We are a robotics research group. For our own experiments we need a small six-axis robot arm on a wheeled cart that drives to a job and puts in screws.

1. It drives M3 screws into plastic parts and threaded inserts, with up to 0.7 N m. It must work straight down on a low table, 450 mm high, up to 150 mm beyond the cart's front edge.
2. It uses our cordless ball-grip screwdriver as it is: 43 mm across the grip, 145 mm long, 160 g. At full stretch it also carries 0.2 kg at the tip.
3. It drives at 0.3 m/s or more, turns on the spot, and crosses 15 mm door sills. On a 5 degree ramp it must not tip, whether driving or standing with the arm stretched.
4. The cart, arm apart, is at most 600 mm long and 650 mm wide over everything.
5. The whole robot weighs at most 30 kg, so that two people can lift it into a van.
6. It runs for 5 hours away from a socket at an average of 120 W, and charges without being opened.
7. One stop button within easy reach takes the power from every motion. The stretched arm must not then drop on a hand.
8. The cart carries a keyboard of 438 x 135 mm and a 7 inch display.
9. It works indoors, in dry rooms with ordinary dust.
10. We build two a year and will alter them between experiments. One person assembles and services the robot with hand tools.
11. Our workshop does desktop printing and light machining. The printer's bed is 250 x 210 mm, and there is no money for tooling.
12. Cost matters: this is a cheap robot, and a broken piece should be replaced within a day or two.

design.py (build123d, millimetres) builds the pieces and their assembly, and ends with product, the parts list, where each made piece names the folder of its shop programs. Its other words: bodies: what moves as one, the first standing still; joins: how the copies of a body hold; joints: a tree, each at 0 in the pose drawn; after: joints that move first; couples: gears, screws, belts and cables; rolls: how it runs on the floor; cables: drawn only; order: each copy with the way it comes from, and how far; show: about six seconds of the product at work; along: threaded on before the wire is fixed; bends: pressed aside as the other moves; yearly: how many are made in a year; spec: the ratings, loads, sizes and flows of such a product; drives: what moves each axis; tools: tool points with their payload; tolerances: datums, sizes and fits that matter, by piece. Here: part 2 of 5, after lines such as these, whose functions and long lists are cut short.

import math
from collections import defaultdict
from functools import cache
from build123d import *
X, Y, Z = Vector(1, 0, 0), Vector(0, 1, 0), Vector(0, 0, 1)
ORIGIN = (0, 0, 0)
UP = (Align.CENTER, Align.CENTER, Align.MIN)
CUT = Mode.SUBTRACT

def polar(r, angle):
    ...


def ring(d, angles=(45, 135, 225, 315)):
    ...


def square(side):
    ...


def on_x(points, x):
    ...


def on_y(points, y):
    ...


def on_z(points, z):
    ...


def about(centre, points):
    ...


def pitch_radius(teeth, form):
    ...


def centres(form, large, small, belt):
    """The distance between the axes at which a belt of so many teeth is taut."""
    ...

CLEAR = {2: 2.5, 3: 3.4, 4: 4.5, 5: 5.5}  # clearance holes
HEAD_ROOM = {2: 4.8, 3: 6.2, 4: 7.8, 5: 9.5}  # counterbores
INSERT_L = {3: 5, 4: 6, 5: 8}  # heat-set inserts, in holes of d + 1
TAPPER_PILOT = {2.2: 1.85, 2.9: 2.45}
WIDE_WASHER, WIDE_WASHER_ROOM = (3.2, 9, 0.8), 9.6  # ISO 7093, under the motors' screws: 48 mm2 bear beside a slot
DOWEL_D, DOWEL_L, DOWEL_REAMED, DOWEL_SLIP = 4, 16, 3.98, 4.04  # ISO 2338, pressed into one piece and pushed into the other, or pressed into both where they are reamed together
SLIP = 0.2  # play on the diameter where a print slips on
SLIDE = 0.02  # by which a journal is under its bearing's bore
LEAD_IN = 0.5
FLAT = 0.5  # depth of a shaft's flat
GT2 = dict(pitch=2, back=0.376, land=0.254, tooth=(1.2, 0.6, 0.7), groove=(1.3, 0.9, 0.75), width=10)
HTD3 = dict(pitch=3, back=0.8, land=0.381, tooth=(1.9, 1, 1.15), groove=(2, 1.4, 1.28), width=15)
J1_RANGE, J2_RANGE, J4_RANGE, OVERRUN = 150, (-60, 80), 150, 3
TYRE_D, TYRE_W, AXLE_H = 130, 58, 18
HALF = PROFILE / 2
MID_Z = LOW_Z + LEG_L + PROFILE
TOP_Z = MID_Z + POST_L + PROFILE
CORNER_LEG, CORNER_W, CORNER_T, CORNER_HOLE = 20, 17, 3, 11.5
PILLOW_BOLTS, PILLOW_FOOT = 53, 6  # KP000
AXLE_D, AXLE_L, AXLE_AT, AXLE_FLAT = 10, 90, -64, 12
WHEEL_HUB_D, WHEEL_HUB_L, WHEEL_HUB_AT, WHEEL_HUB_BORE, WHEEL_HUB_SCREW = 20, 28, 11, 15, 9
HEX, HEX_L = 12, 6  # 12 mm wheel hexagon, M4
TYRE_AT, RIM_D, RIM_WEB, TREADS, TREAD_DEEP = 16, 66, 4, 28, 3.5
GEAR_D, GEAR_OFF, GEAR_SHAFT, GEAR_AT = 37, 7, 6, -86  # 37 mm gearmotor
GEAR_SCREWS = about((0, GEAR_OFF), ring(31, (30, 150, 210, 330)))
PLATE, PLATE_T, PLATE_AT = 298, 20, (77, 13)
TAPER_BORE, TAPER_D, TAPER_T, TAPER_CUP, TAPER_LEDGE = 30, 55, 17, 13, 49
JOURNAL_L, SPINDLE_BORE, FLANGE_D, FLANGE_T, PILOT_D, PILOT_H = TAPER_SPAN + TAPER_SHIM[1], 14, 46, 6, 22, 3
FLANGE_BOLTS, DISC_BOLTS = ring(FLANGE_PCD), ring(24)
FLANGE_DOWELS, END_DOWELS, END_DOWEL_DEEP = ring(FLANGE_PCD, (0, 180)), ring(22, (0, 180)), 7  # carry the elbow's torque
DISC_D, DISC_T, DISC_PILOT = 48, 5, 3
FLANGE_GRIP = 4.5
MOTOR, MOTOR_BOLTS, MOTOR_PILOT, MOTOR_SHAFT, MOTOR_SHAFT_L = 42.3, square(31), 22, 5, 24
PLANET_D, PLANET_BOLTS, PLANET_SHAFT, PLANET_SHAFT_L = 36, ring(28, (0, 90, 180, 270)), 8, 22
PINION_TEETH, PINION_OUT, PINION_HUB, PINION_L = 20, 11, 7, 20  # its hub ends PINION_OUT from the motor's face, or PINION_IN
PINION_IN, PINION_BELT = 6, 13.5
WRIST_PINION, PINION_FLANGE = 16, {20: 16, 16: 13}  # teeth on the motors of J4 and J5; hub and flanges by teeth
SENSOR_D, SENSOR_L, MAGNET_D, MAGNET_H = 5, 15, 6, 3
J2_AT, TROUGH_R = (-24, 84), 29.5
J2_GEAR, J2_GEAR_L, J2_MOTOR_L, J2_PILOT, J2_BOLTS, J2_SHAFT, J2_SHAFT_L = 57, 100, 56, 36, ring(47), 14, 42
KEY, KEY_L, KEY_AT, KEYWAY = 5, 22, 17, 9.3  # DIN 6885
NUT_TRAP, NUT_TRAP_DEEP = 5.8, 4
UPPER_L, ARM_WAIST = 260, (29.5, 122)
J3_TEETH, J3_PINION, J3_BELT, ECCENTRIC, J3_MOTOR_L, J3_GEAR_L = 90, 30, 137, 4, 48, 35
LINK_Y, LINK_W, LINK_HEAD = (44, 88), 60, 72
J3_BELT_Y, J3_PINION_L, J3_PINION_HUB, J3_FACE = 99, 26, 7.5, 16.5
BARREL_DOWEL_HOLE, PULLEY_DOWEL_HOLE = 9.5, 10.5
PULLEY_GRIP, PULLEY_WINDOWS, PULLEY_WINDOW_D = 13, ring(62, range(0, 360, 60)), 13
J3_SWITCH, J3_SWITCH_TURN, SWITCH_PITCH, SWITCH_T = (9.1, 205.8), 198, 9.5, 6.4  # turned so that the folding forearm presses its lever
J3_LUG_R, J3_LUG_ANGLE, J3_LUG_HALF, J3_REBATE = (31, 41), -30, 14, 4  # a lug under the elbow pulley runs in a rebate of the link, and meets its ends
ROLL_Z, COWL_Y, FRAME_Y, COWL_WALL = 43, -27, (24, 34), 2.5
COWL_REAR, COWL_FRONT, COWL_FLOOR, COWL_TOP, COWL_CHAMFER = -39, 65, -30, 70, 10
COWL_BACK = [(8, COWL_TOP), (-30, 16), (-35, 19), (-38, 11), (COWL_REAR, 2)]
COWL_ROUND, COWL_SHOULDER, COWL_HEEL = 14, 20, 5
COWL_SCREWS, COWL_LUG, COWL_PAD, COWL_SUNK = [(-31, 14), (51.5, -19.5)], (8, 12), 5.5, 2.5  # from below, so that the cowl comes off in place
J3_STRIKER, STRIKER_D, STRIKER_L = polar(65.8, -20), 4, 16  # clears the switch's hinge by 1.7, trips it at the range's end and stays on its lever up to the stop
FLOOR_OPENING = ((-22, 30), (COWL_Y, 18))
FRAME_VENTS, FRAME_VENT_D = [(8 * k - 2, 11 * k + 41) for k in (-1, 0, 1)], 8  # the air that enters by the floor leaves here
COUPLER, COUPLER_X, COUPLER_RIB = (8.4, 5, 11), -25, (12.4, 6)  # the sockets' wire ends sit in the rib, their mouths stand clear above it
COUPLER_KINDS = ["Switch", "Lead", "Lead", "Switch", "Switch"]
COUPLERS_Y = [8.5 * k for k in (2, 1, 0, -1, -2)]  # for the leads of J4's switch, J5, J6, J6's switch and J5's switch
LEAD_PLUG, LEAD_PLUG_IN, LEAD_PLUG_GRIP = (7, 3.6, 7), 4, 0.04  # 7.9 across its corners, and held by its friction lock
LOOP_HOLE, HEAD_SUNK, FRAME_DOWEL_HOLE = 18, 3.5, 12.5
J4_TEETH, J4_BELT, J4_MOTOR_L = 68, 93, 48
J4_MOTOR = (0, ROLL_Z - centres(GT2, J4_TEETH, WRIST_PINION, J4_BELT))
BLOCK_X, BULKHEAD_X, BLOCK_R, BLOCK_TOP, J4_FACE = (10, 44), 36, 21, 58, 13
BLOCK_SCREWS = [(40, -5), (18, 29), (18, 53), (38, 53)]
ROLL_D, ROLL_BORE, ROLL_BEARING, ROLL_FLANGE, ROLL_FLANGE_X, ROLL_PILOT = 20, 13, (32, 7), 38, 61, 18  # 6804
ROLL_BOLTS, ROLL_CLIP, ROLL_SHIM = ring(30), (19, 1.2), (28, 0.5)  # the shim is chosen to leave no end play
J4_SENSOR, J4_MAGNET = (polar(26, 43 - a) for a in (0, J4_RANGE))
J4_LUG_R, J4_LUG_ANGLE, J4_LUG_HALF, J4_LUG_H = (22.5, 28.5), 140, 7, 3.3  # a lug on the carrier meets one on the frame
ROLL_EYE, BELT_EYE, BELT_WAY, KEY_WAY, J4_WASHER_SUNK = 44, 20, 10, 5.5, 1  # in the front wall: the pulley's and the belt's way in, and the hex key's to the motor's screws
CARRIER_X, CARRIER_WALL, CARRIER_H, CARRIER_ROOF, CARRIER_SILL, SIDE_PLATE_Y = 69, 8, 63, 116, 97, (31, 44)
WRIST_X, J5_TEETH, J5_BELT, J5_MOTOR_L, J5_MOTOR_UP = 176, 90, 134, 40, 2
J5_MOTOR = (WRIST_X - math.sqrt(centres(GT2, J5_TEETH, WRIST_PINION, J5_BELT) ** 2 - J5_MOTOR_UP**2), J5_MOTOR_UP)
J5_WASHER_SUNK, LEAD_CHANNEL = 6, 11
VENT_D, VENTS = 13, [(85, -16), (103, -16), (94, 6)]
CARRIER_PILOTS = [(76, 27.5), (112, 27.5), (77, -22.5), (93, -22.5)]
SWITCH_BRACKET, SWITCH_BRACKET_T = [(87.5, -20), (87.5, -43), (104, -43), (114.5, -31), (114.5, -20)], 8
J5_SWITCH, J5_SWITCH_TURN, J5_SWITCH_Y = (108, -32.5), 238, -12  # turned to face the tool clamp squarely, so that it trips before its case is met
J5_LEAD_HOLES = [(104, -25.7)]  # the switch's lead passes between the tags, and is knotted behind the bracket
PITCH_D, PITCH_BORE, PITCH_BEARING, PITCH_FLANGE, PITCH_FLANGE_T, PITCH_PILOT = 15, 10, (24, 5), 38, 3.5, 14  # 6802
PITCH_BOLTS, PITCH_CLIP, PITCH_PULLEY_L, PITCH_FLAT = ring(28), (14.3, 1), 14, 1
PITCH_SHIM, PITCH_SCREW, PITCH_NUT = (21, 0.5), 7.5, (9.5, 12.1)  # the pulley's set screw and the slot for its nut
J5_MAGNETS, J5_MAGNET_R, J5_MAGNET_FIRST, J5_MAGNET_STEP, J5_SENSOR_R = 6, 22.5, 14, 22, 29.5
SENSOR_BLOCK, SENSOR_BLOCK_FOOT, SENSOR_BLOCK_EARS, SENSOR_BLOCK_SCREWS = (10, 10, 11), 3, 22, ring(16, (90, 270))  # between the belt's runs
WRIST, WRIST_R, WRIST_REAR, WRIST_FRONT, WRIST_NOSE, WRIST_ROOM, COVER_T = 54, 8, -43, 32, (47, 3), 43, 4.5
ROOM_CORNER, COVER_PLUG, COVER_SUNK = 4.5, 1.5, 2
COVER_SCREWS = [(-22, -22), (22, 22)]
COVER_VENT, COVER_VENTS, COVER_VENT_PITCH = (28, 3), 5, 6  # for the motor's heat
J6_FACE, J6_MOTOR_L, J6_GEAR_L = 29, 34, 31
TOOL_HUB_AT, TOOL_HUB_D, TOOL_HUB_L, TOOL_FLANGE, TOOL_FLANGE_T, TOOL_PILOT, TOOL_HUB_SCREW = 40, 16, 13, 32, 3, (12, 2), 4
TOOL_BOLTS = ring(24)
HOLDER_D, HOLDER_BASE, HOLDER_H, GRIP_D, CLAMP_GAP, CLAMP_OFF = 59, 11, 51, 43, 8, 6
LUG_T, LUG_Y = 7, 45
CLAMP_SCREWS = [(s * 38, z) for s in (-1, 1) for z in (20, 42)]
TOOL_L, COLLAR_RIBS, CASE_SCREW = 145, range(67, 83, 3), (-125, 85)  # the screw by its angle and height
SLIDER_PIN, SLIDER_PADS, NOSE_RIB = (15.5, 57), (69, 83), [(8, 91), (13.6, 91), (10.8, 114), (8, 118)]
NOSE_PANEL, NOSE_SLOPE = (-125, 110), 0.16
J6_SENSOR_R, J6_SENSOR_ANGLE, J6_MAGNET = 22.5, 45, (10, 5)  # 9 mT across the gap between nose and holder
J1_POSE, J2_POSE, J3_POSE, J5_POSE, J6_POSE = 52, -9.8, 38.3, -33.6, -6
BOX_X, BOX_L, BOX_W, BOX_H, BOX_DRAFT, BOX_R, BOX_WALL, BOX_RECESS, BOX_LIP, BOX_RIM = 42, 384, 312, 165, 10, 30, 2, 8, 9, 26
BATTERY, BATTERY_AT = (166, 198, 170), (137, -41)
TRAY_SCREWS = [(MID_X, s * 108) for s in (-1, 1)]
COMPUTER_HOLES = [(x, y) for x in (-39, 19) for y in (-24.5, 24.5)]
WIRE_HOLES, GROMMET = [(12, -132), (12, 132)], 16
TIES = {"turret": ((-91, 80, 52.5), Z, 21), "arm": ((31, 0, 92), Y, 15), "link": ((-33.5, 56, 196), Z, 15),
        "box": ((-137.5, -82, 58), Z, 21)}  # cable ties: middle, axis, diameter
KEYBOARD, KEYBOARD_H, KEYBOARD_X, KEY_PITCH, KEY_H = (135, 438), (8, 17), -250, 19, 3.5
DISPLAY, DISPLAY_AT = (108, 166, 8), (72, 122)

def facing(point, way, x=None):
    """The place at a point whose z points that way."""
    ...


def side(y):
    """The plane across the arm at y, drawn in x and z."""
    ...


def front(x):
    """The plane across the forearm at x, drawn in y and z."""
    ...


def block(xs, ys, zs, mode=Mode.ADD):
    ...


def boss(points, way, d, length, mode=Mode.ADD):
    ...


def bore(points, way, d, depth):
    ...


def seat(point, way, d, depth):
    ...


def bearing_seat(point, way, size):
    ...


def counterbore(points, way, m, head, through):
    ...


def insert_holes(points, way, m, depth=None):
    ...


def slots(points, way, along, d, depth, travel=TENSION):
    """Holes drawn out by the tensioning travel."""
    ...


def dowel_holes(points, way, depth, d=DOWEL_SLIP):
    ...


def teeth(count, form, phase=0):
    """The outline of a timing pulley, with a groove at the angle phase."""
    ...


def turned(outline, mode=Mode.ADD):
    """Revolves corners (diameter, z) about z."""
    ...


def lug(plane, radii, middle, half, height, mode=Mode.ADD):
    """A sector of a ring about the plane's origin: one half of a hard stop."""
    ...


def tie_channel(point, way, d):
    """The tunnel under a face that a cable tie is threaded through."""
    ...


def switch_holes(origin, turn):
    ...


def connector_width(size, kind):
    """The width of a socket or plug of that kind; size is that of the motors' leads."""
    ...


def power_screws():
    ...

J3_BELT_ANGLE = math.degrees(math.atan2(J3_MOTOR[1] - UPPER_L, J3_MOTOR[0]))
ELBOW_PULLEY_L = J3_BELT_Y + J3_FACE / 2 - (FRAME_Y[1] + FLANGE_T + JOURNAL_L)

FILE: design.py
def make_elbow_pulley():
    """z = 0 lies on the spindle's end, the teeth below."""
    with BuildPart() as pulley:
        boss([ORIGIN], Z, SPINDLE_BORE - SLIP, DISC_PILOT)
        chamfer(pulley.edges().sort_by(Axis.Z)[-1], LEAD_IN)
        boss([ORIGIN], -Z, DISC_D - 4, ELBOW_PULLEY_L)
        extrude(Plane.XY.offset(-ELBOW_PULLEY_L) * teeth(J3_TEETH, HTD3, J3_BELT_ANGLE + J3_POSE), amount=J3_FACE)
        counterbore(on_z(DISC_BOLTS, -ELBOW_PULLEY_L), Z, 3, ELBOW_PULLEY_L - PULLEY_GRIP, ELBOW_PULLEY_L)
        dowel_holes(on_z(END_DOWELS, 0), -Z, PULLEY_DOWEL_HOLE)
        bore(on_z(PULLEY_WINDOWS, -ELBOW_PULLEY_L), Z, PULLEY_WINDOW_D, J3_FACE)
        lug(Plane.XY.offset(J3_FACE - ELBOW_PULLEY_L), J3_LUG_R, J3_LUG_ANGLE, J3_LUG_HALF, J3_BELT_Y - J3_FACE / 2 - LINK_Y[1] + J3_REBATE - 0.5)
    return pulley.part


# ---------------------------------------------------------------- Forearm

COWL_OUTLINE = [(COWL_REAR, COWL_FLOOR), (COWL_FRONT - COWL_CHAMFER, COWL_FLOOR), (COWL_FRONT, COWL_FLOOR + COWL_CHAMFER), (COWL_FRONT, COWL_TOP), *COWL_BACK]


def forearm_outline():
    with BuildSketch(mode=Mode.PRIVATE) as outline:
        Polygon(*COWL_OUTLINE, align=None)
        fillet(outline.vertices().sort_by_distance((COWL_REAR, COWL_FLOOR, 0))[0], COWL_HEEL)
    return outline.sketch


def forearm_body(inset=0):
    """The forearm's outer shape, or with an inset the room in the cowl, which is open below and in front."""
    near, rear, top = COWL_Y + inset, COWL_REAR + inset, COWL_TOP - inset
    room = [(rear, -40), (75, -40), (75, top), (COWL_BACK[0][0] + inset / 2, top), (COWL_BACK[1][0] + inset / 2, COWL_BACK[1][1] - inset), (rear + 1, 11), (rear, 2)]
    with BuildPart(mode=Mode.PRIVATE) as body:
        with BuildSketch(side(FRAME_Y[1])):
            if inset:
                Polygon(*room, align=None)
            else:
                add(forearm_outline())
        extrude(amount=FRAME_Y[1] - near)
        with BuildSketch() as plan:
            Polygon((rear, near), (80, near), (80, 40), (rear, 40), align=None)
            fillet(plan.vertices().sort_by_distance((rear, near, 0))[0], COWL_ROUND - inset)
        extrude(amount=80, both=True, mode=Mode.INTERSECT)
        with BuildSketch(Plane.YZ) as section:
            Polygon((near, -50), (40, -50), (40, top), (near, top), align=None)
            fillet(section.vertices().sort_by_distance((near, top, 0))[0], COWL_SHOULDER - inset)
        extrude(amount=80, both=True, mode=Mode.INTERSECT)
    return body.part


def make_cowl():
    with BuildPart() as cowl:
        add(forearm_body())
        add(forearm_body(COWL_WALL), mode=CUT)
        block((-80, 80), (FRAME_Y[0], 40), (-80, 80), CUT)
        (rear, front_lug), w, zs = COWL_SCREWS, COWL_LUG[0] / 2, (COWL_FLOOR + COWL_PAD, COWL_FLOOR + COWL_PAD + COWL_LUG[1])
        block((COWL_REAR + 1, rear[0] + w), (rear[1] - w, rear[1] + w), zs)
        block((front_lug[0] - w, front_lug[0] + w), (COWL_Y + 1, front_lug[1] + w), zs)
        bore(on_z(COWL_SCREWS, zs[0]), Z, TAPPER_PILOT[2.9], COWL_LUG[1])
        bore([(0, 0, ROLL_Z - 4)], -X, LOOP_HOLE, 30)  # room for the leads' loop behind the roll shaft
    return cowl.part


def make_forearm_frame():
    inside = COWL_FRONT - COWL_WALL
    with BuildPart() as frame:
        add(forearm_body())
        add(forearm_body(COWL_WALL + SLIP), mode=Mode.INTERSECT)
        with BuildSketch(side(FRAME_Y[0])):  # leaves the floor and the front wall
            low, bevel = COWL_FLOOR + COWL_WALL, COWL_CHAMFER - 1.5
            Polygon((-80, low), (inside - bevel, low), (inside, low + bevel), (inside, 80), (-80, 80), align=None)
        extrude(amount=60, mode=CUT)
        with BuildSketch(side(FRAME_Y[1])):
            add(forearm_outline())
            with Locations(J3_STRIKER):
                Circle(STRIKER_D)
        extrude(amount=FRAME_Y[1] - FRAME_Y[0])
        block(*FLOOR_OPENING, (COWL_FLOOR, COWL_FLOOR + COWL_WALL), CUT)  # opening for the leads
        bore([(inside, 0, ROLL_Z)], X, ROLL_EYE, COWL_WALL)
        bore(on_x([J4_MOTOR], inside), X, BELT_EYE, COWL_WALL)
        block((inside, COWL_FRONT), (-BELT_WAY / 2, BELT_WAY / 2), (J4_MOTOR[1], ROLL_Z), CUT)
        slots(on_x(about(J4_MOTOR, MOTOR_BOLTS), COWL_FRONT), -X, Z, KEY_WAY, COWL_CHAMFER)
        lug(Plane((COWL_FRONT, 0, ROLL_Z), Y, X), J4_LUG_R, J4_LUG_ANGLE + 180, 180 - J4_RANGE - OVERRUN - J4_LUG_HALF, J4_LUG_H)
        (wide, high), end = COUPLER_RIB, COUPLERS_Y[-1] - COUPLER[1] / 2 - 2
        block((COUPLER_X - wide / 2, COUPLER_X + wide / 2), (end, FRAME_Y[0]), (-high / 2, high / 2))
        for kind, y in zip(COUPLER_KINDS, COUPLERS_Y):
            with Locations((COUPLER_X, y, 0)):
                Box(connector_width(COUPLER, kind) + SLIP, COUPLER[1] + SLIP, high, mode=CUT)
        bore(on_y(FRAME_VENTS, FRAME_Y[0]), Y, FRAME_VENT_D, FRAME_Y[1] - FRAME_Y[0])
        boss(on_x(about((0, ROLL_Z), [J4_SENSOR]), inside), -X, SENSOR_D + 3.6, 1.2)
        bore(on_x(about((0, ROLL_Z), [J4_SENSOR]), COWL_FRONT), -X, SENSOR_D + SLIP, SENSOR_L)
        thick = FRAME_Y[1] - FRAME_Y[0]
        seat((0, FRAME_Y[1], 0), -Y, PILOT_D + SLIP, thick)
        counterbore(on_y(FLANGE_BOLTS, FRAME_Y[0]), Y, 4, thick - FLANGE_GRIP, thick)
        dowel_holes(on_y(FLANGE_DOWELS, FRAME_Y[1]), -Y, FRAME_DOWEL_HOLE, DOWEL_REAMED)
        counterbore(on_y(BLOCK_SCREWS, FRAME_Y[1]), -Y, 3, HEAD_SUNK, thick)
        boss(on_z(COWL_SCREWS, COWL_FLOOR + 1), Z, COWL_LUG[0] + 1, COWL_PAD - 1)
        counterbore(on_z(COWL_SCREWS, COWL_FLOOR), Z, 3, COWL_SUNK, COWL_PAD)
        bore(on_y([J3_STRIKER], FRAME_Y[1]), -Y, STRIKER_D + SLIP, STRIKER_L / 2)
    return frame.part


def make_roll_block():
    rear, face = BLOCK_X
    with BuildPart() as roll:
        boss([(rear, 0, ROLL_Z)], X, 2 * BLOCK_R, face - rear)
        block(BLOCK_X, (0, FRAME_Y[0]), (ROLL_Z - BLOCK_R, BLOCK_TOP))
        block((BULKHEAD_X, face), (1 - FRAME_Y[0], FRAME_Y[0]), (COWL_FLOOR + COWL_WALL + 0.5, ROLL_Z))
        bore([(rear, 0, ROLL_Z)], X, ROLL_BEARING[0] - 3, face - rear)
        bearing_seat((rear, 0, ROLL_Z), X, ROLL_BEARING)
        bearing_seat((face, 0, ROLL_Z), -X, ROLL_BEARING)
        slots(on_x([J4_MOTOR], face), -X, Z, MOTOR_PILOT + 1, face - BULKHEAD_X)
        slots(on_x(about(J4_MOTOR, MOTOR_BOLTS), face), -X, Z, CLEAR[3], face - BULKHEAD_X)
        slots(on_x(about(J4_MOTOR, MOTOR_BOLTS), face), -X, Z, WIDE_WASHER_ROOM, J4_WASHER_SUNK)
        insert_holes(on_y(BLOCK_SCREWS, FRAME_Y[0]), -Y, 3)
    return roll.part


def clip_groove(z, d, clip, way):
    """Corners of a DIN 471 groove whose loaded ring lies against z."""
    corners = [(d, z), (clip[0], z), (clip[0], z + way * (clip[1] + 0.1)), (d, z + way * (clip[1] + 0.1))]
    return corners[::way]


ROLL_JOURNAL, ROLL_FLANGE_T = CARRIER_X - BLOCK_X[0] + ROLL_SHIM[1], CARRIER_X - ROLL_FLANGE_X
ROLL_END, ROLL_SEAT = ROLL_JOURNAL + 3.5, ROLL_D - SLIDE
ROLL_OUTLINE = [(ROLL_D - 1, -ROLL_END), (ROLL_SEAT, LEAD_IN - ROLL_END), *clip_groove(-ROLL_JOURNAL, ROLL_SEAT, ROLL_CLIP, -1), (ROLL_SEAT, -ROLL_FLANGE_T),
                (ROLL_FLANGE, -ROLL_FLANGE_T), (ROLL_FLANGE, 0), (ROLL_PILOT, 0), (ROLL_PILOT, 1.5), (ROLL_PILOT - 1, 2)]


def make_roll_shaft():
    """z = 0 is the face that the carrier seats on."""
    with BuildPart() as shaft:
        turned([(0, -ROLL_END), *ROLL_OUTLINE, (0, 2)])
        seat((0, 0, -ROLL_END), Z, ROLL_BORE, ROLL_END + 2)
        bore(on_z(ROLL_BOLTS, 0), -Z, CLEAR[3], ROLL_FLANGE_T)
    return shaft.part


def make_roll_pulley():
    """z = 0 lies on the roll shaft's flange."""
    length = ROLL_FLANGE_X - BLOCK_X[1]
    with BuildPart() as pulley:
        extrude(teeth(J4_TEETH, GT2), amount=-J4_FACE)
        boss([ORIGIN], -Z, ROLL_D + 4, length)
        seat(ORIGIN, -Z, ROLL_D + SLIP, length)
        insert_holes(on_z(ROLL_BOLTS, 0), -Z, 3, 10)
    return pulley.part


# ---------------------------------------------------------------- Wrist

SENSOR_BLOCK_X, J5_BELT_Y = WRIST_X - J5_SENSOR_R - 1 - SENSOR_BLOCK[0] / 2, SIDE_PLATE_Y[0] + PINION_IN + PINION_BELT


def make_wrist_carrier():
    h, wall = CARRIER_H / 2, CARRIER_X + CARRIER_WALL
    plate, far = SIDE_PLATE_Y
    room = (J5_MOTOR_UP - MOTOR / 2 - 0.4, J5_MOTOR_UP + MOTOR / 2 + 0.4)
    with BuildPart() as carrier:
        with BuildSketch(front(CARRIER_X)):
            Polygon((COWL_Y, h), (COWL_Y, 6 - h), (COWL_Y + 14, -h), (far, -h), (far, h), align=None)
        extrude(amount=CARRIER_ROOF - CARRIER_X)
        fillet(carrier.edges().filter_by(Axis.Y).sort_by_distance((CARRIER_ROOF, 0, h))[0], 4)
        block((wall - 1, CARRIER_ROOF), (COWL_Y, plate), room, CUT)
        block((CARRIER_SILL, CARRIER_ROOF), (COWL_Y, plate), (-h, 0), CUT)
        with BuildSketch(side(far)):  # side plate
            Polygon((CARRIER_X, -h), (WRIST_X, 2 - h), (WRIST_X, h - 6), (CARRIER_ROOF - 4, h - 5), (CARRIER_X, h - 5), align=None)
            with Locations((WRIST_X, -2)):
                Circle(h - 4)
        extrude(amount=far - plate)
        with BuildSketch(side(J5_SWITCH_Y)) as bracket:  # for the limit switch, which the tool clamp strikes
            Polygon(*SWITCH_BRACKET, align=None)
            fillet(bracket.vertices().sort_by(Axis.Y)[:3], 4)
        extrude(amount=-SWITCH_BRACKET_T)
        bore(on_y(switch_holes(J5_SWITCH, J5_SWITCH_TURN), J5_SWITCH_Y), Y, TAPPER_PILOT[2.2], SWITCH_BRACKET_T)
        bore(on_y(J5_LEAD_HOLES, J5_SWITCH_Y), Y, 2, SWITCH_BRACKET_T)
        bore(on_z(VENTS, h), -Z, VENT_D, h - room[1])
        bore(on_y(CARRIER_PILOTS, COWL_Y), Y, 2, 6)
        block((CARRIER_X + 2, wall), (COWL_Y, 0), (-4, 6), CUT)  # channel for the leads
        block((CARRIER_X + 2, wall), (COWL_Y, COWL_Y + 9), (-4, 17), CUT)
        block((CARRIER_X + 2, wall), (0, far), (-LEAD_CHANNEL / 2, LEAD_CHANNEL / 2), CUT)
        seat((CARRIER_X, 0, 0), X, ROLL_PILOT + SLIP, CARRIER_WALL)
        counterbore(on_x(ROLL_BOLTS, wall), -X, 3, 4, CARRIER_WALL)
        bore(on_x([J4_MAGNET], CARRIER_X), X, MAGNET_D + SLIP, MAGNET_H)
        lug(front(CARRIER_X - J4_LUG_H), J4_LUG_R, J4_LUG_ANGLE, J4_LUG_HALF, J4_LUG_H)
        slots(on_y([J5_MOTOR], far), -Y, X, MOTOR_PILOT + 1, far - plate)
        slots(on_y(about(J5_MOTOR, MOTOR_BOLTS), far), -Y, X, CLEAR[3], far - plate)
        slots(on_y(about(J5_MOTOR, MOTOR_BOLTS), far), -Y, X, WIDE_WASHER_ROOM, J5_WASHER_SUNK)
        bore(on_y(about((SENSOR_BLOCK_X, 0), SENSOR_BLOCK_SCREWS), far), -Y, TAPPER_PILOT[2.2], 9)
        bore([(WRIST_X, plate, 0)], Y, PITCH_BEARING[0] - 2.5, far - plate)
        bearing_seat((WRIST_X, plate, 0), Y, PITCH_BEARING)
        bearing_seat((WRIST_X, far, 0), -Y, PITCH_BEARING)
    return carrier.part


def make_sensor_block():
    """z = 0 lies on the carrier's side plate; the switch looks along x."""
    length, width, height = SENSOR_BLOCK
    with BuildPart() as holder:
        with BuildSketch():
            RectangleRounded(length, SENSOR_BLOCK_EARS, 3)
        extrude(amount=SENSOR_BLOCK_FOOT)
        Box(length, width, height, align=UP)
        seat((-length / 2, 0, J5_BELT_Y - SIDE_PLATE_Y[1]), X, SENSOR_D + SLIP, length)
        bore(on_z(SENSOR_BLOCK_SCREWS, 0), Z, CLEAR[2], SENSOR_BLOCK_FOOT)
    return holder.part


PITCH_SHOULDER, PITCH_SEAT = SIDE_PLATE_Y[0] - WRIST / 2, SIDE_PLATE_Y[1] - WRIST / 2
PITCH_GROOVE, PITCH_JOURNAL = PITCH_SEAT + PITCH_PULLEY_L + PITCH_SHIM[1], PITCH_D - SLIDE
PITCH_L = PITCH_GROOVE + 3

PITCH_OUTLINE = [(PITCH_PILOT - 1, -1.5), (PITCH_PILOT, -1), (PITCH_PILOT, 0), (PITCH_FLANGE, 0), (PITCH_FLANGE, PITCH_FLANGE_T), (PITCH_D + 2.6, PITCH_FLANGE_T), (PITCH_D + 2.6, PITCH_SHOULDER),
                 (PITCH_JOURNAL, PITCH_SHOULDER), *clip_groove(PITCH_GROOVE, PITCH_JOURNAL, PITCH_CLIP, 1), (PITCH_JOURNAL, PITCH_L - LEAD_IN), (PITCH_D - 1, PITCH_L)]
SINK_D = 6.8  # countersink for ISO 10642 M3


def countersink(points, way, depth):
    bore(points, way, CLEAR[3], depth)
    with Locations(*[facing(p, way) for p in points]):
        Cone(SINK_D / 2, CLEAR[3] / 2, (SINK_D - CLEAR[3]) / 2, align=UP, mode=CUT)


def make_pitch_spindle():
    """z = 0 is the face that seats on the wrist housing."""
    with BuildPart() as spindle:
        turned([(0, -1.5), *PITCH_OUTLINE, (0, PITCH_L)])
        seat((0, 0, PITCH_L), -Z, PITCH_BORE, PITCH_L + 1.5)
        block((-PITCH_D, PITCH_D), (PITCH_D / 2 - PITCH_FLAT, PITCH_D), (PITCH_SEAT + 1, PITCH_L), CUT)
        countersink(on_z(PITCH_BOLTS, PITCH_FLANGE_T), -Z, PITCH_FLANGE_T)
    return spindle.part


J5_BELT_ANGLE = math.degrees(math.atan2(J5_MOTOR_UP, J5_MOTOR[0] - WRIST_X))
J5_MAGNET_PLACES = [Rot(0, 0, 90 - J5_MAGNET_FIRST - k * J5_MAGNET_STEP) * facing((J5_MAGNET_R, 0, J5_BELT_Y - SIDE_PLATE_Y[1]), X, Z) for k in range(J5_MAGNETS)]


def make_pitch_pulley():
    """z = 0 lies on the outer bearing."""
    with BuildPart() as pulley:
        extrude(Plane.XY.offset(1) * teeth(J5_TEETH, GT2, -J5_BELT_ANGLE - J5_POSE), amount=PITCH_PULLEY_L - 1)
        boss([ORIGIN], Z, PITCH_D + 3.4, 1)
        bore([ORIGIN], Z, PITCH_D + SLIP, PITCH_PULLEY_L)
        block((-4.5, 4.5), (PITCH_D / 2 - PITCH_FLAT + SLIP / 4, PITCH_D / 2 + 1), (1.5, PITCH_PULLEY_L))  # flat
        bore([(0, 0, PITCH_SCREW)], Y, CLEAR[3], 2 * PITCH_D)
        block((-NUT_TRAP / 2, NUT_TRAP / 2), PITCH_NUT, (PITCH_SCREW - 3.5, PITCH_PULLEY_L), CUT)
        with Locations(*[at * Pos(0, 0, -SLIP / 2) for at in J5_MAGNET_PLACES]):  # pockets for the magnets, open to the outer face
            Cylinder((MAGNET_D + SLIP) / 2, MAGNET_H + SLIP, align=UP, mode=CUT)
            Box(PITCH_PULLEY_L, MAGNET_D + SLIP, MAGNET_H + SLIP, align=(Align.MIN, Align.CENTER, Align.MIN), mode=CUT)
    return pulley.part


J6_SENSOR, J6_MAGNET_AT = (polar(J6_SENSOR_R, J6_SENSOR_ANGLE - a) for a in (0, J6_POSE))


def make_wrist_housing():
    with BuildPart() as housing:
        with BuildSketch(Plane.XY.offset(WRIST_REAR)):
            RectangleRounded(WRIST, WRIST, WRIST_R)
        extrude(amount=WRIST_FRONT - WRIST_REAR)
        with BuildSketch(Plane.XY.offset(WRIST_FRONT)):
            RectangleRounded(WRIST_NOSE[0] + 2, WRIST_NOSE[0] + 2, WRIST_R - 2.5)
        extrude(amount=WRIST_NOSE[1])
        with BuildSketch(Plane.XY.offset(WRIST_REAR)) as room:
            Rectangle(WRIST_ROOM, WRIST_ROOM)
            chamfer(room.vertices(), ROOM_CORNER)
        extrude(amount=J6_FACE - WRIST_REAR, mode=CUT)
        nose = WRIST_FRONT + WRIST_NOSE[1]
        seat((0, 0, J6_FACE), Z, MOTOR_PILOT + SLIP, nose - J6_FACE)
        countersink(on_z(PLANET_BOLTS, nose), -Z, nose - J6_FACE)
        bore(on_z([J6_SENSOR], J6_FACE), Z, SENSOR_D + SLIP, nose - J6_FACE)
        seat((0, WRIST / 2, 0), -Y, PITCH_PILOT + SLIP, WRIST / 2)
        insert_holes(on_y(PITCH_BOLTS, WRIST / 2), -Y, 3)
        block((-2.5, 2.5), (0, WRIST_ROOM / 2 + 3.5), (WRIST_REAR, 0), CUT)  # groove for the leads
        bore(on_z(COVER_SCREWS, WRIST_REAR), Z, TAPPER_PILOT[2.2], 10)
    return housing.part


def make_wrist_cover():
    with BuildPart() as cover:
        with BuildSketch():
            RectangleRounded(WRIST, WRIST, WRIST_R)
            with Locations(*COVER_SCREWS):
                Circle(CLEAR[2] / 2, mode=CUT)
        extrude(amount=-COVER_T)
        bore(on_z(COVER_SCREWS, -COVER_T), Z, HEAD_ROOM[2], COVER_SUNK)
        with BuildSketch() as plug:
            Rectangle(WRIST_ROOM - 2 * SLIP, WRIST_ROOM - 2 * SLIP)
            chamfer(plug.vertices(), ROOM_CORNER)
        extrude(amount=COVER_PLUG)
        chamfer(cover.edges().group_by(Axis.Z)[-1], LEAD_IN)
        with BuildSketch():
            with GridLocations(0, COVER_VENT_PITCH, 1, COVER_VENTS):
                SlotOverall(*COVER_VENT)
        extrude(amount=COVER_T, both=True, mode=CUT)
    return cover.part


TOOL_HUB_OUTLINE = [(TOOL_HUB_D - 1, 0), (TOOL_HUB_D, LEAD_IN), (TOOL_HUB_D, TOOL_HUB_L - TOOL_FLANGE_T), (TOOL_FLANGE, TOOL_HUB_L - TOOL_FLANGE_T), (TOOL_FLANGE, TOOL_HUB_L),
                    (TOOL_PILOT[0], TOOL_HUB_L), (TOOL_PILOT[0], TOOL_HUB_L + TOOL_PILOT[1] - LEAD_IN), (TOOL_PILOT[0] - 1, TOOL_HUB_L + TOOL_PILOT[1])]


def make_tool_hub():
    with BuildPart() as hub:
        turned([(0, 0), *TOOL_HUB_OUTLINE, (0, TOOL_HUB_L + TOOL_PILOT[1])])
        seat(ORIGIN, Z, PLANET_SHAFT, TOOL_HUB_L + TOOL_PILOT[1])
        bore(on_z(TOOL_BOLTS, TOOL_HUB_L), -Z, CLEAR[3], TOOL_FLANGE_T)
        bore([(0, -TOOL_HUB_D, TOOL_HUB_SCREW)], Y, 3, 2 * TOOL_HUB_D)
    return hub.part


def clamp_half(way, offset, start):
    """Half the clamp with its two lugs, on the side way of the gap."""
    with BuildSketch(mode=Mode.PRIVATE) as half:
        with Locations((offset, 0)):
            Circle(HOLDER_D / 2)
        with Locations((way * (CLAMP_GAP + LUG_T) / 2, 0)):
            Rectangle(LUG_T, 2 * LUG_Y)
        with Locations((way * (CLAMP_GAP / 2 - HOLDER_D / 2), 0)):
            Rectangle(HOLDER_D, 3 * LUG_Y, mode=CUT)
        Circle(GRIP_D / 2, mode=CUT)
    extrude(Plane.XY.offset(start) * half.sketch, amount=HOLDER_H - start)


def make_tool_holder():
    with BuildPart() as holder:
        boss([ORIGIN], Z, HOLDER_D, HOLDER_BASE)
        clamp_half(-1, 0, HOLDER_BASE)
        seat(ORIGIN, Z, TOOL_PILOT[0] + SLIP, HOLDER_BASE)
        insert_holes(on_z(TOOL_BOLTS, 0), Z, 3)
        bore(on_z([J6_MAGNET_AT], 0), Z, J6_MAGNET[0] + SLIP, J6_MAGNET[1])
        bore(on_x(CLAMP_SCREWS, -CLAMP_GAP / 2), -X, CLEAR[3], LUG_T)
        insert_holes(on_x(CLAMP_SCREWS, -CLAMP_GAP / 2 - LUG_T), X, 3, INSERT_L[3])  # from behind: the screws pull them against a shoulder
    return holder.part


def make_tool_clamp():
    with BuildPart() as clamp:
        clamp_half(1, CLAMP_OFF, HOLDER_BASE + 0.5)
        bore(on_x(CLAMP_SCREWS, CLAMP_GAP / 2), X, CLEAR[3], LUG_T)
    return clamp.part


# ---------------------------------------------------------------- Bought parts

SOCKET_KEY = {2.5: 2, 3: 2.5, 4: 3, 5: 4}


def hex_socket(z, key, depth):
    with BuildSketch(mode=Mode.PRIVATE) as socket:
        RegularPolygon(key / 2, 6, major_radius=False)
    extrude(Plane.XY.offset(z) * socket.sketch, amount=-depth, mode=CUT)


def shank(m, length):
    return [(0, -length), (0.77 * m, -length), (m, 0.12 * m - length)]


def make_cap_screw(m, length):  # ISO 4762
    head = {2.5: 4.5, 3: 5.5, 4: 7, 5: 8.5}[m]
    with BuildPart() as screw:
        turned([*shank(m, length), (m, 0), (head, 0), (head, 0.9 * m), (0.9 * head, m), (0, m)])
        hex_socket(m, SOCKET_KEY[m], 0.55 * m)
    return screw.part


def make_button_screw(m, length):  # ISO 7380
    head, high = 1.9 * m, 0.55 * m
    with BuildPart() as screw:
        turned([*shank(m, length), (m, 0), (head, 0), (head, 0.15 * high), (0.8 * head, 0.65 * high), (0.42 * head, high), (0, high)])
        hex_socket(high, {3: 2, 4: 2.5, 5: 3}[m], 0.6 * high)
    return screw.part


def make_sunk_screw(length):  # ISO 10642 M3
    with BuildPart() as screw:
        turned([*shank(3, length), (3, -1.86), (6.72, 0), (0, 0)])
        hex_socket(0, 2, 1.3)
    return screw.part


def make_set_screw(m, length):  # ISO 4026
    with BuildPart() as screw:
        turned([*shank(m, length), (m, 0), (0, 0)])
        hex_socket(0, m / 2, 0.45 * m)
    return screw.part


def make_tapping_screw(d, length):
    head, high = 1.9 * d, 0.82 * d
    with BuildPart() as screw:
        turned([(0, -length), (0.2 * d, -length), (d, 0.8 * d - length), (d, 0), (head, 0), (head, 0.55 * high), (0.67 * head, high), (0, high)])
        for w, l in ((0.25 * d, d), (d, 0.25 * d)):
            block((-w / 2, w / 2), (-l / 2, l / 2), (0.5 * high, high), CUT)
    return screw.part


def make_tube(bore_d, d, z0, z1):
    """Inserts, washers, spacers, pins and magnets."""
    with BuildPart() as tube:
        turned([(bore_d, z0), (d, z0), (d, z1), (bore_d, z1)])
    return tube.part


def make_nut(m, key, high):
    with BuildPart() as nut:
        with BuildSketch():
            RegularPolygon(key / 2, 6, major_radius=False, rotation=30)
            Circle(m / 2, mode=CUT)
        extrude(amount=high)
    return nut.part


def make_lock_nut(m, key, high, whole):  # ISO 10511
    with BuildPart() as nut:
        add(make_nut(m, key, high))
        turned([(m, high), (0.95 * key, high), (0.95 * key, whole - 0.5), (0.8 * key, whole), (m, whole)])
    return nut.part


def make_dowel():  # ISO 2338
    with BuildPart() as dowel:
        Cylinder(DOWEL_D / 2, DOWEL_L, align=UP)
        chamfer(dowel.edges().filter_by(GeomType.CIRCLE), 0.4)
    return dowel.part


def make_slot_nut(m):
    """z = 0 bears under the slot's lips; the slot runs along x."""
    with BuildPart() as nut:
        with BuildSketch(Plane.YZ):
            half = [(4, -3.1), (5, -2.1), (5, 0), (2.9, 0), (2.9, 1.3)]
            Polygon(*half, *[(-y, z) for y, z in half[::-1]], align=None)
        extrude(amount=5, both=True)
        Cylinder(m / 2, 10, mode=CUT)
    return nut.part


def make_corner_bracket():
    leg, t, w = CORNER_LEG, CORNER_T, CORNER_W
    with BuildPart() as bracket:
        with BuildSketch(Plane.XZ):
            Polygon((0, 0), (leg, 0), (leg, t), (t, leg), (0, leg), align=None)
        extrude(amount=w / 2, both=True)
        block((t, leg), (2 - w / 2, w / 2 - 2), (t, leg), CUT)
        bore([(CORNER_HOLE, 0, 0)], Z, CLEAR[5], t)
        bore([(0, 0, CORNER_HOLE)], X, CLEAR[5], t)
    return bracket.part


def make_ball_ring(bore_d, d, width, outer):
    """The shields, which stand back from the faces, belong to the outer ring."""
    split, rim, back = bore_d + 0.32 * (d - bore_d), d - 0.25 * (d - bore_d), 0.3
    shielded = [(split + 0.2, back), (rim, back), (rim, 0), (d, 0), (d, width), (rim, width), (rim, width - back), (split + 0.2, width - back)]
    with BuildPart() as race:
        turned(shielded if outer else [(bore_d, 0), (split, 0), (split, width), (bore_d, width)])
    return race.part


def make_taper_cup():
    with BuildPart() as cup:
        turned([(44.2, 0), (TAPER_D - 2, 0), (TAPER_D, 1), (TAPER_D, TAPER_CUP), (51.6, TAPER_CUP)])
    return cup.part


def make_taper_cone():
    """Inner ring, rollers and cage."""
    with BuildPart() as cone:
        turned([(TAPER_BORE, 0), (37, 0), (37, 2), (45.2, 2), (51.4, 12.8), (48.6, 13.4), (49.4, 15), (48, 15), (47.4, 13.6), (43, 13.6), (43, TAPER_T), (TAPER_BORE + 2, TAPER_T), (TAPER_BORE, TAPER_T - 1)])
        with PolarLocations(24.2, 19):
            with Locations((0, 0, 14.4)):
                Box(3, 4, 2, mode=CUT)
    return cone.part


def make_circlip(clip):
    groove, t = clip
    with BuildPart() as circlip:
        with BuildSketch():
            with Locations((0, -0.5)):
                Circle(groove / 2 + 2)
            with Locations((0, groove / 2 + 1.5)):
                Rectangle(11, 4)
                Rectangle(3.4, 8, mode=CUT)
                with Locations((-3.6, 0.2), (3.6, 0.2)):
                    Circle(0.85, mode=CUT)
            Circle(groove / 2, mode=CUT)
        extrude(amount=t)
    return circlip.part


def motor_body(size, top, length):
    """End caps and a waisted stator, with the case screws' pockets behind."""
    for z0, z1, corner in ((0, 8, 0.1), (8, length - 9, 0.15), (length - 9, length, 0.1)):
        with BuildSketch(mode=Mode.PRIVATE) as section:
            Rectangle(size, size)
            chamfer(section.vertices(), corner * size)
        extrude(Plane.XY.offset(top - z0) * section.sketch, amount=z0 - z1)
    bore(on_z(square(size * 31 / MOTOR), top - length), Z, 6, 2)
    bore([(0, 0, top - length)], Z, 9, 2)


def motor_socket(size, rear):
    block((-8, 8), (size / 2 - 1, size / 2 + 5), (rear, rear + 9))
    block((-6.5, 6.5), (size / 2, size / 2 + 5), (rear + 2.5, rear + 7), CUT)


def make_stepper(length, gear=0, socket=False):
    """z = 0 is the face that it is mounted by; its leads leave at +y."""
    with BuildPart() as motor:
        motor_body(MOTOR, -gear, length)
        if gear:
            boss([ORIGIN], -Z, PLANET_D, gear)
        boss([ORIGIN], Z, MOTOR_PILOT, 2)
        bore([(0, 0, 2)], -Z, (PLANET_SHAFT if gear else MOTOR_SHAFT) + 0.1, length + gear + 2)
        bore(on_z(PLANET_BOLTS if gear else MOTOR_BOLTS, 0), -Z, 3, 5)
        if socket:
            motor_socket(MOTOR, -gear - length)
    return motor.part


def make_case_screws():
    with BuildPart() as heads:
        boss(on_z(MOTOR_BOLTS, 0.2), Z, 5.4, 1.8)
        bore(on_z(MOTOR_BOLTS, 0.2), Z, 2, 1)
    return heads.part


def make_motor_plug(size=MOTOR):
    with BuildPart() as plug:
        block((-6.5, 6.5), (size / 2, size / 2 + 8), (2.5, 7))
    return plug.part


def make_lead_coupler(kind):
    """The socket on the loom; z = 0 is its wire end."""
    with BuildPart() as coupler:
        Box(connector_width(COUPLER, kind), *COUPLER[1:], align=UP)
        chamfer(coupler.edges().group_by(Axis.Z)[0], LEAD_IN)
        with Locations((0, 0, COUPLER[2] - LEAD_PLUG_IN)):
            Box(connector_width(LEAD_PLUG, kind), LEAD_PLUG[1] - LEAD_PLUG_GRIP, LEAD_PLUG_IN, align=UP, mode=CUT)
    return coupler.part


def make_lead_plug(kind):
    with BuildPart() as plug:
        Box(connector_width(LEAD_PLUG, kind), *LEAD_PLUG[1:], align=UP)
        chamfer(plug.edges().group_by(Axis.Z)[0], LEAD_IN)
    return plug.part


def make_motor_shaft(d, out, back, flat=18):
    with BuildPart() as shaft:
        turned([(0, 1 - back), (d, 1 - back), (d, out - 0.4), (d - 0.8, out), (0, out)])
        block((-d, d), (d / 2 - FLAT, d), (out - flat, out), CUT)
    return shaft.part


def make_shoulder_gearbox():
    with BuildPart() as gearbox:
        with BuildSketch(Plane.XY.offset(-J2_GEAR_L)):
            RectangleRounded(J2_GEAR, J2_GEAR, 4)
        extrude(amount=26)
        boss([ORIGIN], -Z, J2_GEAR - 1, J2_GEAR_L)
        boss([ORIGIN], Z, J2_PILOT, 3)
        bore([(0, 0, 3)], -Z, J2_SHAFT + 0.1, 33)
        bore(on_z(J2_BOLTS, 0), -Z, 5, 10)
        bore([(-J2_GEAR / 2, 0, 13 - J2_GEAR_L), (J2_GEAR / 2 - 3, 0, 13 - J2_GEAR_L)], X, 9, 3)
    return gearbox.part


def make_shoulder_motor():
    with BuildPart() as motor:
        motor_body(J2_GEAR, -J2_GEAR_L, J2_MOTOR_L)
        motor_socket(J2_GEAR, -J2_GEAR_L - J2_MOTOR_L)
    return motor.part


def key_shape(mode, width=KEY):
    with BuildSketch(mode=Mode.PRIVATE) as key:
        SlotOverall(KEY_L, width)
    extrude(Plane((J2_SHAFT / 2 - 3, 0, KEY_AT + KEY_L / 2), Z, X) * key.sketch, amount=KEY, mode=mode)


def make_shoulder_shaft():
    with BuildPart() as shaft:
        turned([(0, -29.9), (J2_SHAFT, -29.9), (J2_SHAFT, J2_SHAFT_L - 0.5), (J2_SHAFT - 1, J2_SHAFT_L), (0, J2_SHAFT_L)])
        key_shape(CUT, KEY - 0.03)  # P9
    return shaft.part


def make_key():
    with BuildPart() as key:
        key_shape(Mode.ADD)
    return key.part


def make_pinion(count, form, d, hub, hub_l, flange, length, m, phase=0):
    """The hub's end lies on z = 0; the set screw points along y."""
    with BuildPart() as pinion:
        boss([ORIGIN], Z, hub, hub_l)
        boss([(0, 0, hub_l), (0, 0, length - 1)], Z, flange, 1)
        extrude(Plane.XY.offset(hub_l + 1) * teeth(count, form, phase), amount=length - hub_l - 2)
        bore([ORIGIN], Z, d, length)
        bore([(0, 0, hub_l / 2)], Y, m, hub)
    return pinion.part


def make_motor_pulley(count):
    return make_pinion(count, GT2, MOTOR_SHAFT, PINION_FLANGE[count], PINION_HUB, PINION_FLANGE[count], PINION_L, 3)


def make_belt(form, large, small, count):
    """The large pulley turns about z, the small one lies along x."""
    r1, r2, c = pitch_radius(large, form), pitch_radius(small, form), centres(form, large, small, count)
    a, length = math.asin((r1 - r2) / c), count * form["pitch"]
    wrap, run = r1 * (math.pi / 2 + a), c * math.cos(a)

    def at(s, h):
        """The point s along the belt from behind the large pulley, h outside the pitch line."""
        s = (s + length / 2) % length - length / 2
        way, s = math.copysign(1, s), abs(s)
        if s < wrap:
            return -(r1 + h) * math.cos(s / r1), way * (r1 + h) * math.sin(s / r1)
        if s < wrap + run:
            return (r1 + h) * math.sin(a) + (s - wrap) * math.cos(a), way * ((r1 + h) * math.cos(a) - (s - wrap) * math.sin(a))
        return c + (r2 + h) * math.cos((length / 2 - s) / r2), way * (r2 + h) * math.sin((length / 2 - s) / r2)

    (root, tip, depth), land, back = form["tooth"], -form["land"], form["back"]
    corners = [(-root / 2, land), (-tip / 2, land - depth), (tip / 2, land - depth), (root / 2, land)]
    with BuildPart() as belt:
        with BuildSketch():
            with BuildLine():
                for way in (-1, 1):
                    Line(at(way * wrap, back), at(way * (wrap + run), back))
                ThreePointArc(at(-wrap, back), at(0, back), at(wrap, back))
                ThreePointArc(at(-wrap - run, back), (c + r2 + back, 0), at(wrap + run, back))
            make_face()
            Polygon(*[at(k * form["pitch"] + s, h) for k in range(count) for s, h in corners][::-1], align=None, mode=CUT)
        extrude(amount=form["width"] / 2, both=True)
    return belt.part


LEVER_ROOT = ((-8.8, -8.5), (1.5, 7.75), (1.4, 5))


def make_microswitch():
    with BuildPart() as switch:
        block((-9.9, 9.9), (-2.9, 7.3), (0, SWITCH_T))
        bore(on_z(switch_holes((0, 0), 0), 0), Z, 2.35, SWITCH_T)
        block(*LEVER_ROOT, CUT)
    return switch.part


def make_switch_lever():
    with BuildPart() as lever:
        with Locations(Pos(-8.6, 7.6, SWITCH_T / 2) * Rot(0, 0, 12.5) * Pos(8, 0, 0)):
            Box(16, 0.3, 3.6)
        block(*LEVER_ROOT)
    return lever.part


def make_switch_tags():
    with BuildPart() as tags:
        for x in (-8, 0.8, 8):
            block((x - 0.25, x + 0.25), (-9.3, -2.9), (1.6, 4.8))
    return tags.part


def make_cable_tie(d):
    with BuildPart() as tie:
        turned([(d, -1.25), (d + 2, -1.25), (d + 2, 1.25), (d, 1.25)])
        block((d / 2, d / 2 + 3.6), (-2.3, 2.3), (-2.3, 2.3))
    return tie.part


def make_grommet():
    with BuildPart() as grommet:
        turned([(12, -2), (17, -2), (18, 0), (GROMMET, 0), (GROMMET, BOX_WALL), (21, BOX_WALL), (21, BOX_WALL + 2), (12, BOX_WALL + 2)])
    return grommet.part


def make_screwdriver():
    with BuildPart() as tool:
        with BuildSketch(Plane.XZ):
            with BuildLine():
                r = GRIP_D / 2
                Polyline((0, TOOL_L - 16), (0, 0), (10, 0))
                ThreePointArc((10, 0), (18.2, 5.6), (r, 15))
                Line((r, 15), (r, 28))
                Spline((r, 28), (18.2, 37), (13.4, 46), (10.6, 54))
                Polyline((10.6, 54), (11.2, 54), (12.2, 63), (14, 64), (14, 88), (12.8, 89))
                Spline((12.8, 89), (11.4, 105), (9, 119), (6.5, 130))
                rings = [p for z in (134, 137.5, 141) for p in ((7.2, z), (6.6, z + 0.5), (7.2, z + 1))]
                Polyline((6.5, 130), (6, 130), (6, 131.5), (7.2, 132), *rings, (7.2, TOOL_L - 1), (6.2, TOOL_L), (3.6, TOOL_L), (3.6, TOOL_L - 16), (0, TOOL_L - 16))
            make_face()
        revolve(axis=Axis.Z)
        for z in COLLAR_RIBS:
            turned([(27, z), (GRIP_D, z), (GRIP_D, z + 1.2), (27, z + 1.2)], CUT)
        flank = Vector(*polar(1, NOSE_PANEL[0]), 0)
        with BuildSketch(Plane(flank * 9.2 + Z * NOSE_PANEL[1], Z - flank * NOSE_SLOPE, flank + Z * NOSE_SLOPE)):  # sunk panel
            RectangleRounded(22, 8, 2)
        extrude(amount=4, mode=CUT)
        out = Vector(*polar(1, CASE_SCREW[0]), 0)
        bore([out * 11.5 + Z * CASE_SCREW[1]], out, 3.5, 4)
        with BuildPart():  # slide switch
            with BuildSketch(Plane.XZ):
                Polygon((8, 44), (17, 45), (18.5, 52), (21, 53), (21, 62), (18, 63), (16.5, 87), (14, 91), (8, 91), align=None)
            extrude(amount=6.5, both=True)
            with BuildSketch(Plane.YZ):
                with Locations((0, 67.5)):
                    SlotOverall(47, 12, rotation=90)
            extrude(amount=r, mode=Mode.INTERSECT)
            boss(on_y([SLIDER_PIN], -6.6), Y, 3, 13.2)
            for z in SLIDER_PADS:
                block((16.2 + 0.06 * (83 - z), r), (-2.5, 2.5), (z - 3.5, z + 3.5), CUT)
        with BuildSketch(Plane.XZ):  # rib that ends in the work lamp
            Polygon(*NOSE_RIB, align=None)
        extrude(amount=2, both=True)
    return tool.part


def make_tyre():
    r, w = TYRE_D / 2, TYRE_W / 2
    section = lambda r: [(RIM_D, 3 - w), (RIM_D + 8, 1 - w), (2 * r - 26, -w), (2 * r - 8, 2.5 - w), (2 * r, 10 - w)]
    whole = lambda r: section(r) + [(d, -z) for d, z in section(r)[::-1]]
    with BuildPart(mode=Mode.PRIVATE) as lugs:
        for s in (-1, 1):
            for k in range(TREADS):
                turn = (k + (s + 1) / 4) * 360 / TREADS
                with BuildSketch(Plane(facing(ORIGIN, (*polar(1, turn), 0), Z)).offset(r - 13)):
                    for outline in ([(0.8, -6.5), (13, -2), (12, 8), (0.8, 3.5)], [(16, -5), (w + 1, -7), (w + 1, 3.5), (15, 5.5)]):  # crown and shoulder block
                        Polygon(*[(s * a, b) for a, b in outline[::s]], align=None)
                extrude(amount=15)
        with BuildSketch(Plane.XZ):
            Polygon(*[(d / 2, z) for d, z in whole(r)], align=None)
        revolve(axis=Axis.Z, mode=Mode.INTERSECT)
    with BuildPart() as tyre:
        turned([(d, z * 0.98) for d, z in whole(r - TREAD_DEEP)])
        add(lugs.part)
    return tyre.part


def make_rim():
    w, web = TYRE_W / 2 - 2.5, WHEEL_HUB_AT + WHEEL_HUB_L - TYRE_AT - TYRE_W / 2
    with BuildPart() as rim:
        turned([(RIM_D, -w), (RIM_D, w), (RIM_D - 9, w), (RIM_D - 14, web + RIM_WEB), (4.2, web + RIM_WEB), (4.2, web), (20, web), (20, web - 5), (22, web - 5), (24, web), (RIM_D - 6, web), (RIM_D - 4, -w)])
        with BuildSketch(Plane.XY.offset(web - 5)):
            Circle(10.5)
            RegularPolygon(HEX / 2, 6, major_radius=False, mode=CUT)
        extrude(amount=5)
    return rim.part


def make_pillow_housing():
    """The axle runs along z; y is up."""
    with BuildPart() as housing:
        with BuildSketch(Plane.XZ.offset(AXLE_H)):
            SlotOverall(67, 14)
        extrude(amount=-PILLOW_FOOT)
        block((-15, 15), (-AXLE_H, 0), (-6, 6))
        boss([(0, 0, -6.5)], Z, 35, 13)
        bore([(0, 0, -7)], Z, 16.2, 14)
        bore([(0, 0, 4.5), (0, 0, -7)], Z, 27, 2.5)
        bore([(s * PILLOW_BOLTS / 2, -AXLE_H, 0) for s in (-1, 1)], Y, 6.5, PILLOW_FOOT)
    return housing.part


def make_pillow_ring():
    with BuildPart() as collar:
        turned([(AXLE_D, -5), (16, -5), (16, 10.5), (AXLE_D, 10.5)])
        bore([(0, 0, 8.4)], Y, 3, 10)
    return collar.part


def make_gearmotor():
    with BuildPart() as motor:
        boss([(0, GEAR_OFF, 0)], -Z, GEAR_D, 27)
        boss([(0, GEAR_OFF, -27)], -Z, GEAR_D - 1.2, 57)
        boss([(0, GEAR_OFF, -84)], -Z, 30, 13)  # encoder
        boss([ORIGIN], Z, 12, 6)
        bore([(0, 0, 6)], -Z, GEAR_SHAFT + 0.1, 18)
        bore(on_z(GEAR_SCREWS, 0), -Z, 3, 4)
    return motor.part


BOX_LEAN = math.degrees(math.atan2(BOX_DRAFT, BOX_H))
BOX_SIDE = facing((-52, BOX_RECESS - BOX_W / 2, 0), -Y, X) * Rot(BOX_LEAN, 0, 0) * Pos(0, 108, 0)  # on the near wall, z outward
BOX_BACK = facing((BOX_X - BOX_L / 2 + BOX_RECESS, 0, 0), -X, -Y) * Rot(BOX_LEAN, 0, 0) * Pos(0, 105, 0)
PANEL = {"Main switch": (-68, 12), "Control fuse": (-40, 12), "Charge fuse": (-12, 12), "Charge socket": (20, 20)}  # place and bush
BOX_LEFT = facing((0, BOX_W / 2, 0), Y, -X) * Rot(BOX_LEAN, 0, 0) * Pos(0, 118, 0)
LEFT_PANEL = {"Fuse holder": (-122, 12), "Arm fuse": (-156, 12)}  # beside the battery's plus post and over the step-up converter, with their caps outside


def box_plan(z, inset, recess=True):
    grow = BOX_DRAFT * z / BOX_H - inset
    l, w = BOX_L / 2 + grow, BOX_W / 2 + grow
    with BuildSketch(mode=Mode.PRIVATE) as plan:
        with Locations((BOX_X, 0)):
            RectangleRounded(2 * l, 2 * w, BOX_R + grow)
        if recess:
            with Locations((-2, w), (-2, -w)):
                Rectangle(198 + 2 * inset, 2 * BOX_RECESS, mode=CUT)
            with Locations((BOX_X + l, 0), (BOX_X - l, 0)):
                Rectangle(2 * BOX_RECESS, 194 + 2 * inset, mode=CUT)
    return Plane.XY.offset(z) * plan.sketch


def make_box():
    with BuildPart() as box:
        extrude(box_plan(BOX_H, -BOX_LIP, False), amount=-BOX_RIM)
        extrude(box_plan(BOX_H, BOX_WALL - BOX_LIP, False).moved(Pos(0, 0, -BOX_WALL)), amount=-BOX_RIM, mode=CUT)
        for s in (-1, 1):  # ribs beside the grips
            for y in (-97, -66, -48, 48, 66, 97):
                block((BOX_X + s * (BOX_L / 2 - 2), BOX_X + s * (BOX_L / 2 + BOX_DRAFT + BOX_LIP - 1)), (y - 1, y + 1), (BOX_H - BOX_RIM, BOX_H - 1))
        loft([box_plan(0, 0), box_plan(BOX_H, 0)], ruled=True)
        loft([box_plan(BOX_WALL, BOX_WALL), box_plan(BOX_H, BOX_WALL)], ruled=True, mode=CUT)
        bore(on_z(TRAY_SCREWS, 0), Z, CLEAR[5], BOX_WALL)  # drilled after buying
        bore(on_z(power_screws(), 0), Z, CLEAR[4], BOX_WALL)
        bore(on_z(WIRE_HOLES, 0), Z, GROMMET, BOX_WALL)
        tie_channel(*TIES["box"])
        for wall, points, d in [(BOX_SIDE, COMPUTER_HOLES, 2.9), *[(wall, [(x, 0)], bush + 0.3) for wall, units in ((BOX_BACK, PANEL), (BOX_LEFT, LEFT_PANEL)) for x, bush in units.values()]]:
            with Locations(*[wall * Pos(*p) for p in points]):
                Cylinder(d / 2, 4 * BOX_WALL, mode=CUT)
    return box.part


BATTERY_POSTS = [(-45, -70), (-45, 70)]  # minus, plus


def make_battery():
    l, w, h = BATTERY
    with BuildPart() as battery:
        with BuildSketch():
            RectangleRounded(l - 3, w - 3, 8)
        extrude(amount=h - 24)
        with BuildSketch(Plane.XY.offset(h - 24)):
            RectangleRounded(l, w, 8)
        extrude(amount=24)
        block((l / 2 - 28, l / 2 - 6), (-68, 68), (h, h + 9))  # carrying strap
        for y in (-68, 68):
            block((l / 2 - 32, l / 2 - 2), (y - 12, y + 12), (h, h + 12))
        boss(on_z(BATTERY_POSTS, h), Z, 16, 6)  # terminals
    return battery.part


def make_module(size, holes, d, foot, parts):
    """A flat base with its holes, and blocks (xs, ys, height) on it."""
    with BuildPart() as module:
        with BuildSketch():
            RectangleRounded(*size, 3)
            with Locations(*holes):
                Circle(d / 2, mode=CUT)
        extrude(amount=foot)
        for xs, ys, high in parts:
            block(xs, ys, (foot, high))
    return module.part


def make_panel_switch(d, back, outside):
    """z = 0 is the panel's outer face."""
    with BuildPart() as switch:
        turned([(0, -back), (d - 1, -back), (d - 1, -12), (d, -12), (d, 0), *outside])
    return switch.part


def make_fuse_holder(back):
    return make_panel_switch(12, back, [(16, 0), (16, 3), (13, 3), (13, 10), (0, 10)])


def make_charge_socket():  # the live side has sleeves, sunk in their insulator; the charger's plug has the pins
    """z = 0 is the panel's outer face; the flange lies behind the panel."""
    with BuildPart() as socket:
        turned([(d, z - BOX_WALL) for d, z in ((0, -8.5), (20, -8.5), (20, -2.5), (24, -2.5), (24, 0), (20, 0), (20, 13), (17, 13), (17, 10), (0, 10))])
        boss(on_z(ring(11, (0, 180)), -13.5 - BOX_WALL), Z, 3.5, 5)
        bore(on_z(ring(11, (0, 180)), 10 - BOX_WALL), -Z, 2.5, 14)
    return socket.part


KEYBOARD_SLOPE = math.degrees(math.atan2(KEYBOARD_H[1] - KEYBOARD_H[0], KEYBOARD[0]))
KEY_PLANE = Pos(0, 0, KEYBOARD_H[0]) * Rot(0, -KEYBOARD_SLOPE, 0)
KEY_ROWS = [[1.25, 1.25, 1.25, 1.25, 5, 1.25, 1.25, 1.25, 1.25] + [1] * 7, [2.25] + [1] * 11 + [1.75] + [1] * 7, [1.75] + [1] * 11 + [2.25] + [1] * 7,
            [1.5] + [1] * 12 + [1.5] + [1] * 7, [1] * 22, [1] * 22]


def make_keyboard():
    """x = 0 is the typist's edge."""
    with BuildPart() as keyboard:
        with BuildSketch(Plane.XZ):
            Polygon((0, 0), (KEYBOARD[0], 0), (KEYBOARD[0], KEYBOARD_H[1]), (0, KEYBOARD_H[0]), align=None)
        extrude(amount=KEYBOARD[1] / 2, both=True)
        fillet(keyboard.edges().filter_by(Axis.Z), 4)
        with BuildSketch(Plane(KEY_PLANE)):
            for row, widths in enumerate(KEY_ROWS):
                for k, width in enumerate(widths):
                    with Locations((13 + row * KEY_PITCH - 2 * (row == 5), (sum(widths[:k]) + width / 2 - 11) * KEY_PITCH)):
                        Rectangle(KEY_PITCH - 2.5 - 4 * (row == 5), width * KEY_PITCH - 2.5)
        extrude(amount=KEY_H)
    return keyboard.part


def make_display():
    with BuildPart() as display:
        with BuildSketch():
            RectangleRounded(*DISPLAY[:2], 4)
        extrude(amount=DISPLAY[2])
        chamfer(display.edges().group_by(Axis.Z)[-1], 0.8)
    return display.part


# ---------------------------------------------------------------- Where each copy goes, and in which order

PLACES, BODIES, JOINS = defaultdict(list), defaultdict(list), []
WORLD = Location()
DECK_TOP = TOP_Z + HALF
BOX = Pos(0, 0, MID_Z + HALF)
BASE = Pos(*PLATE_AT, DECK_TOP + PLATE_T)
TURRET = BASE * Rot(0, 0, J1_POSE)
SHOULDER = TURRET * Pos(J2_AT[0], 0, J2_AT[1])
UPPER = SHOULDER * Rot(0, J2_POSE, 0)
FORE = UPPER * Pos(0, 0, UPPER_L) * Rot(0, J3_POSE, 0)
ROLL = FORE * Pos(0, 0, ROLL_Z)
HAND = ROLL * Pos(WRIST_X, 0, 0) * Rot(0, J5_POSE, 0)
TOOL = HAND * Rot(0, 0, J6_POSE)


def spot(frame, point=ORIGIN):
    return [round(v, 4) for v in (frame * Pos(*point)).position]


def heading(frame, way):
    return [round(v, 6) for v in ((frame * Pos(*way)).position - frame.position).normalized()]
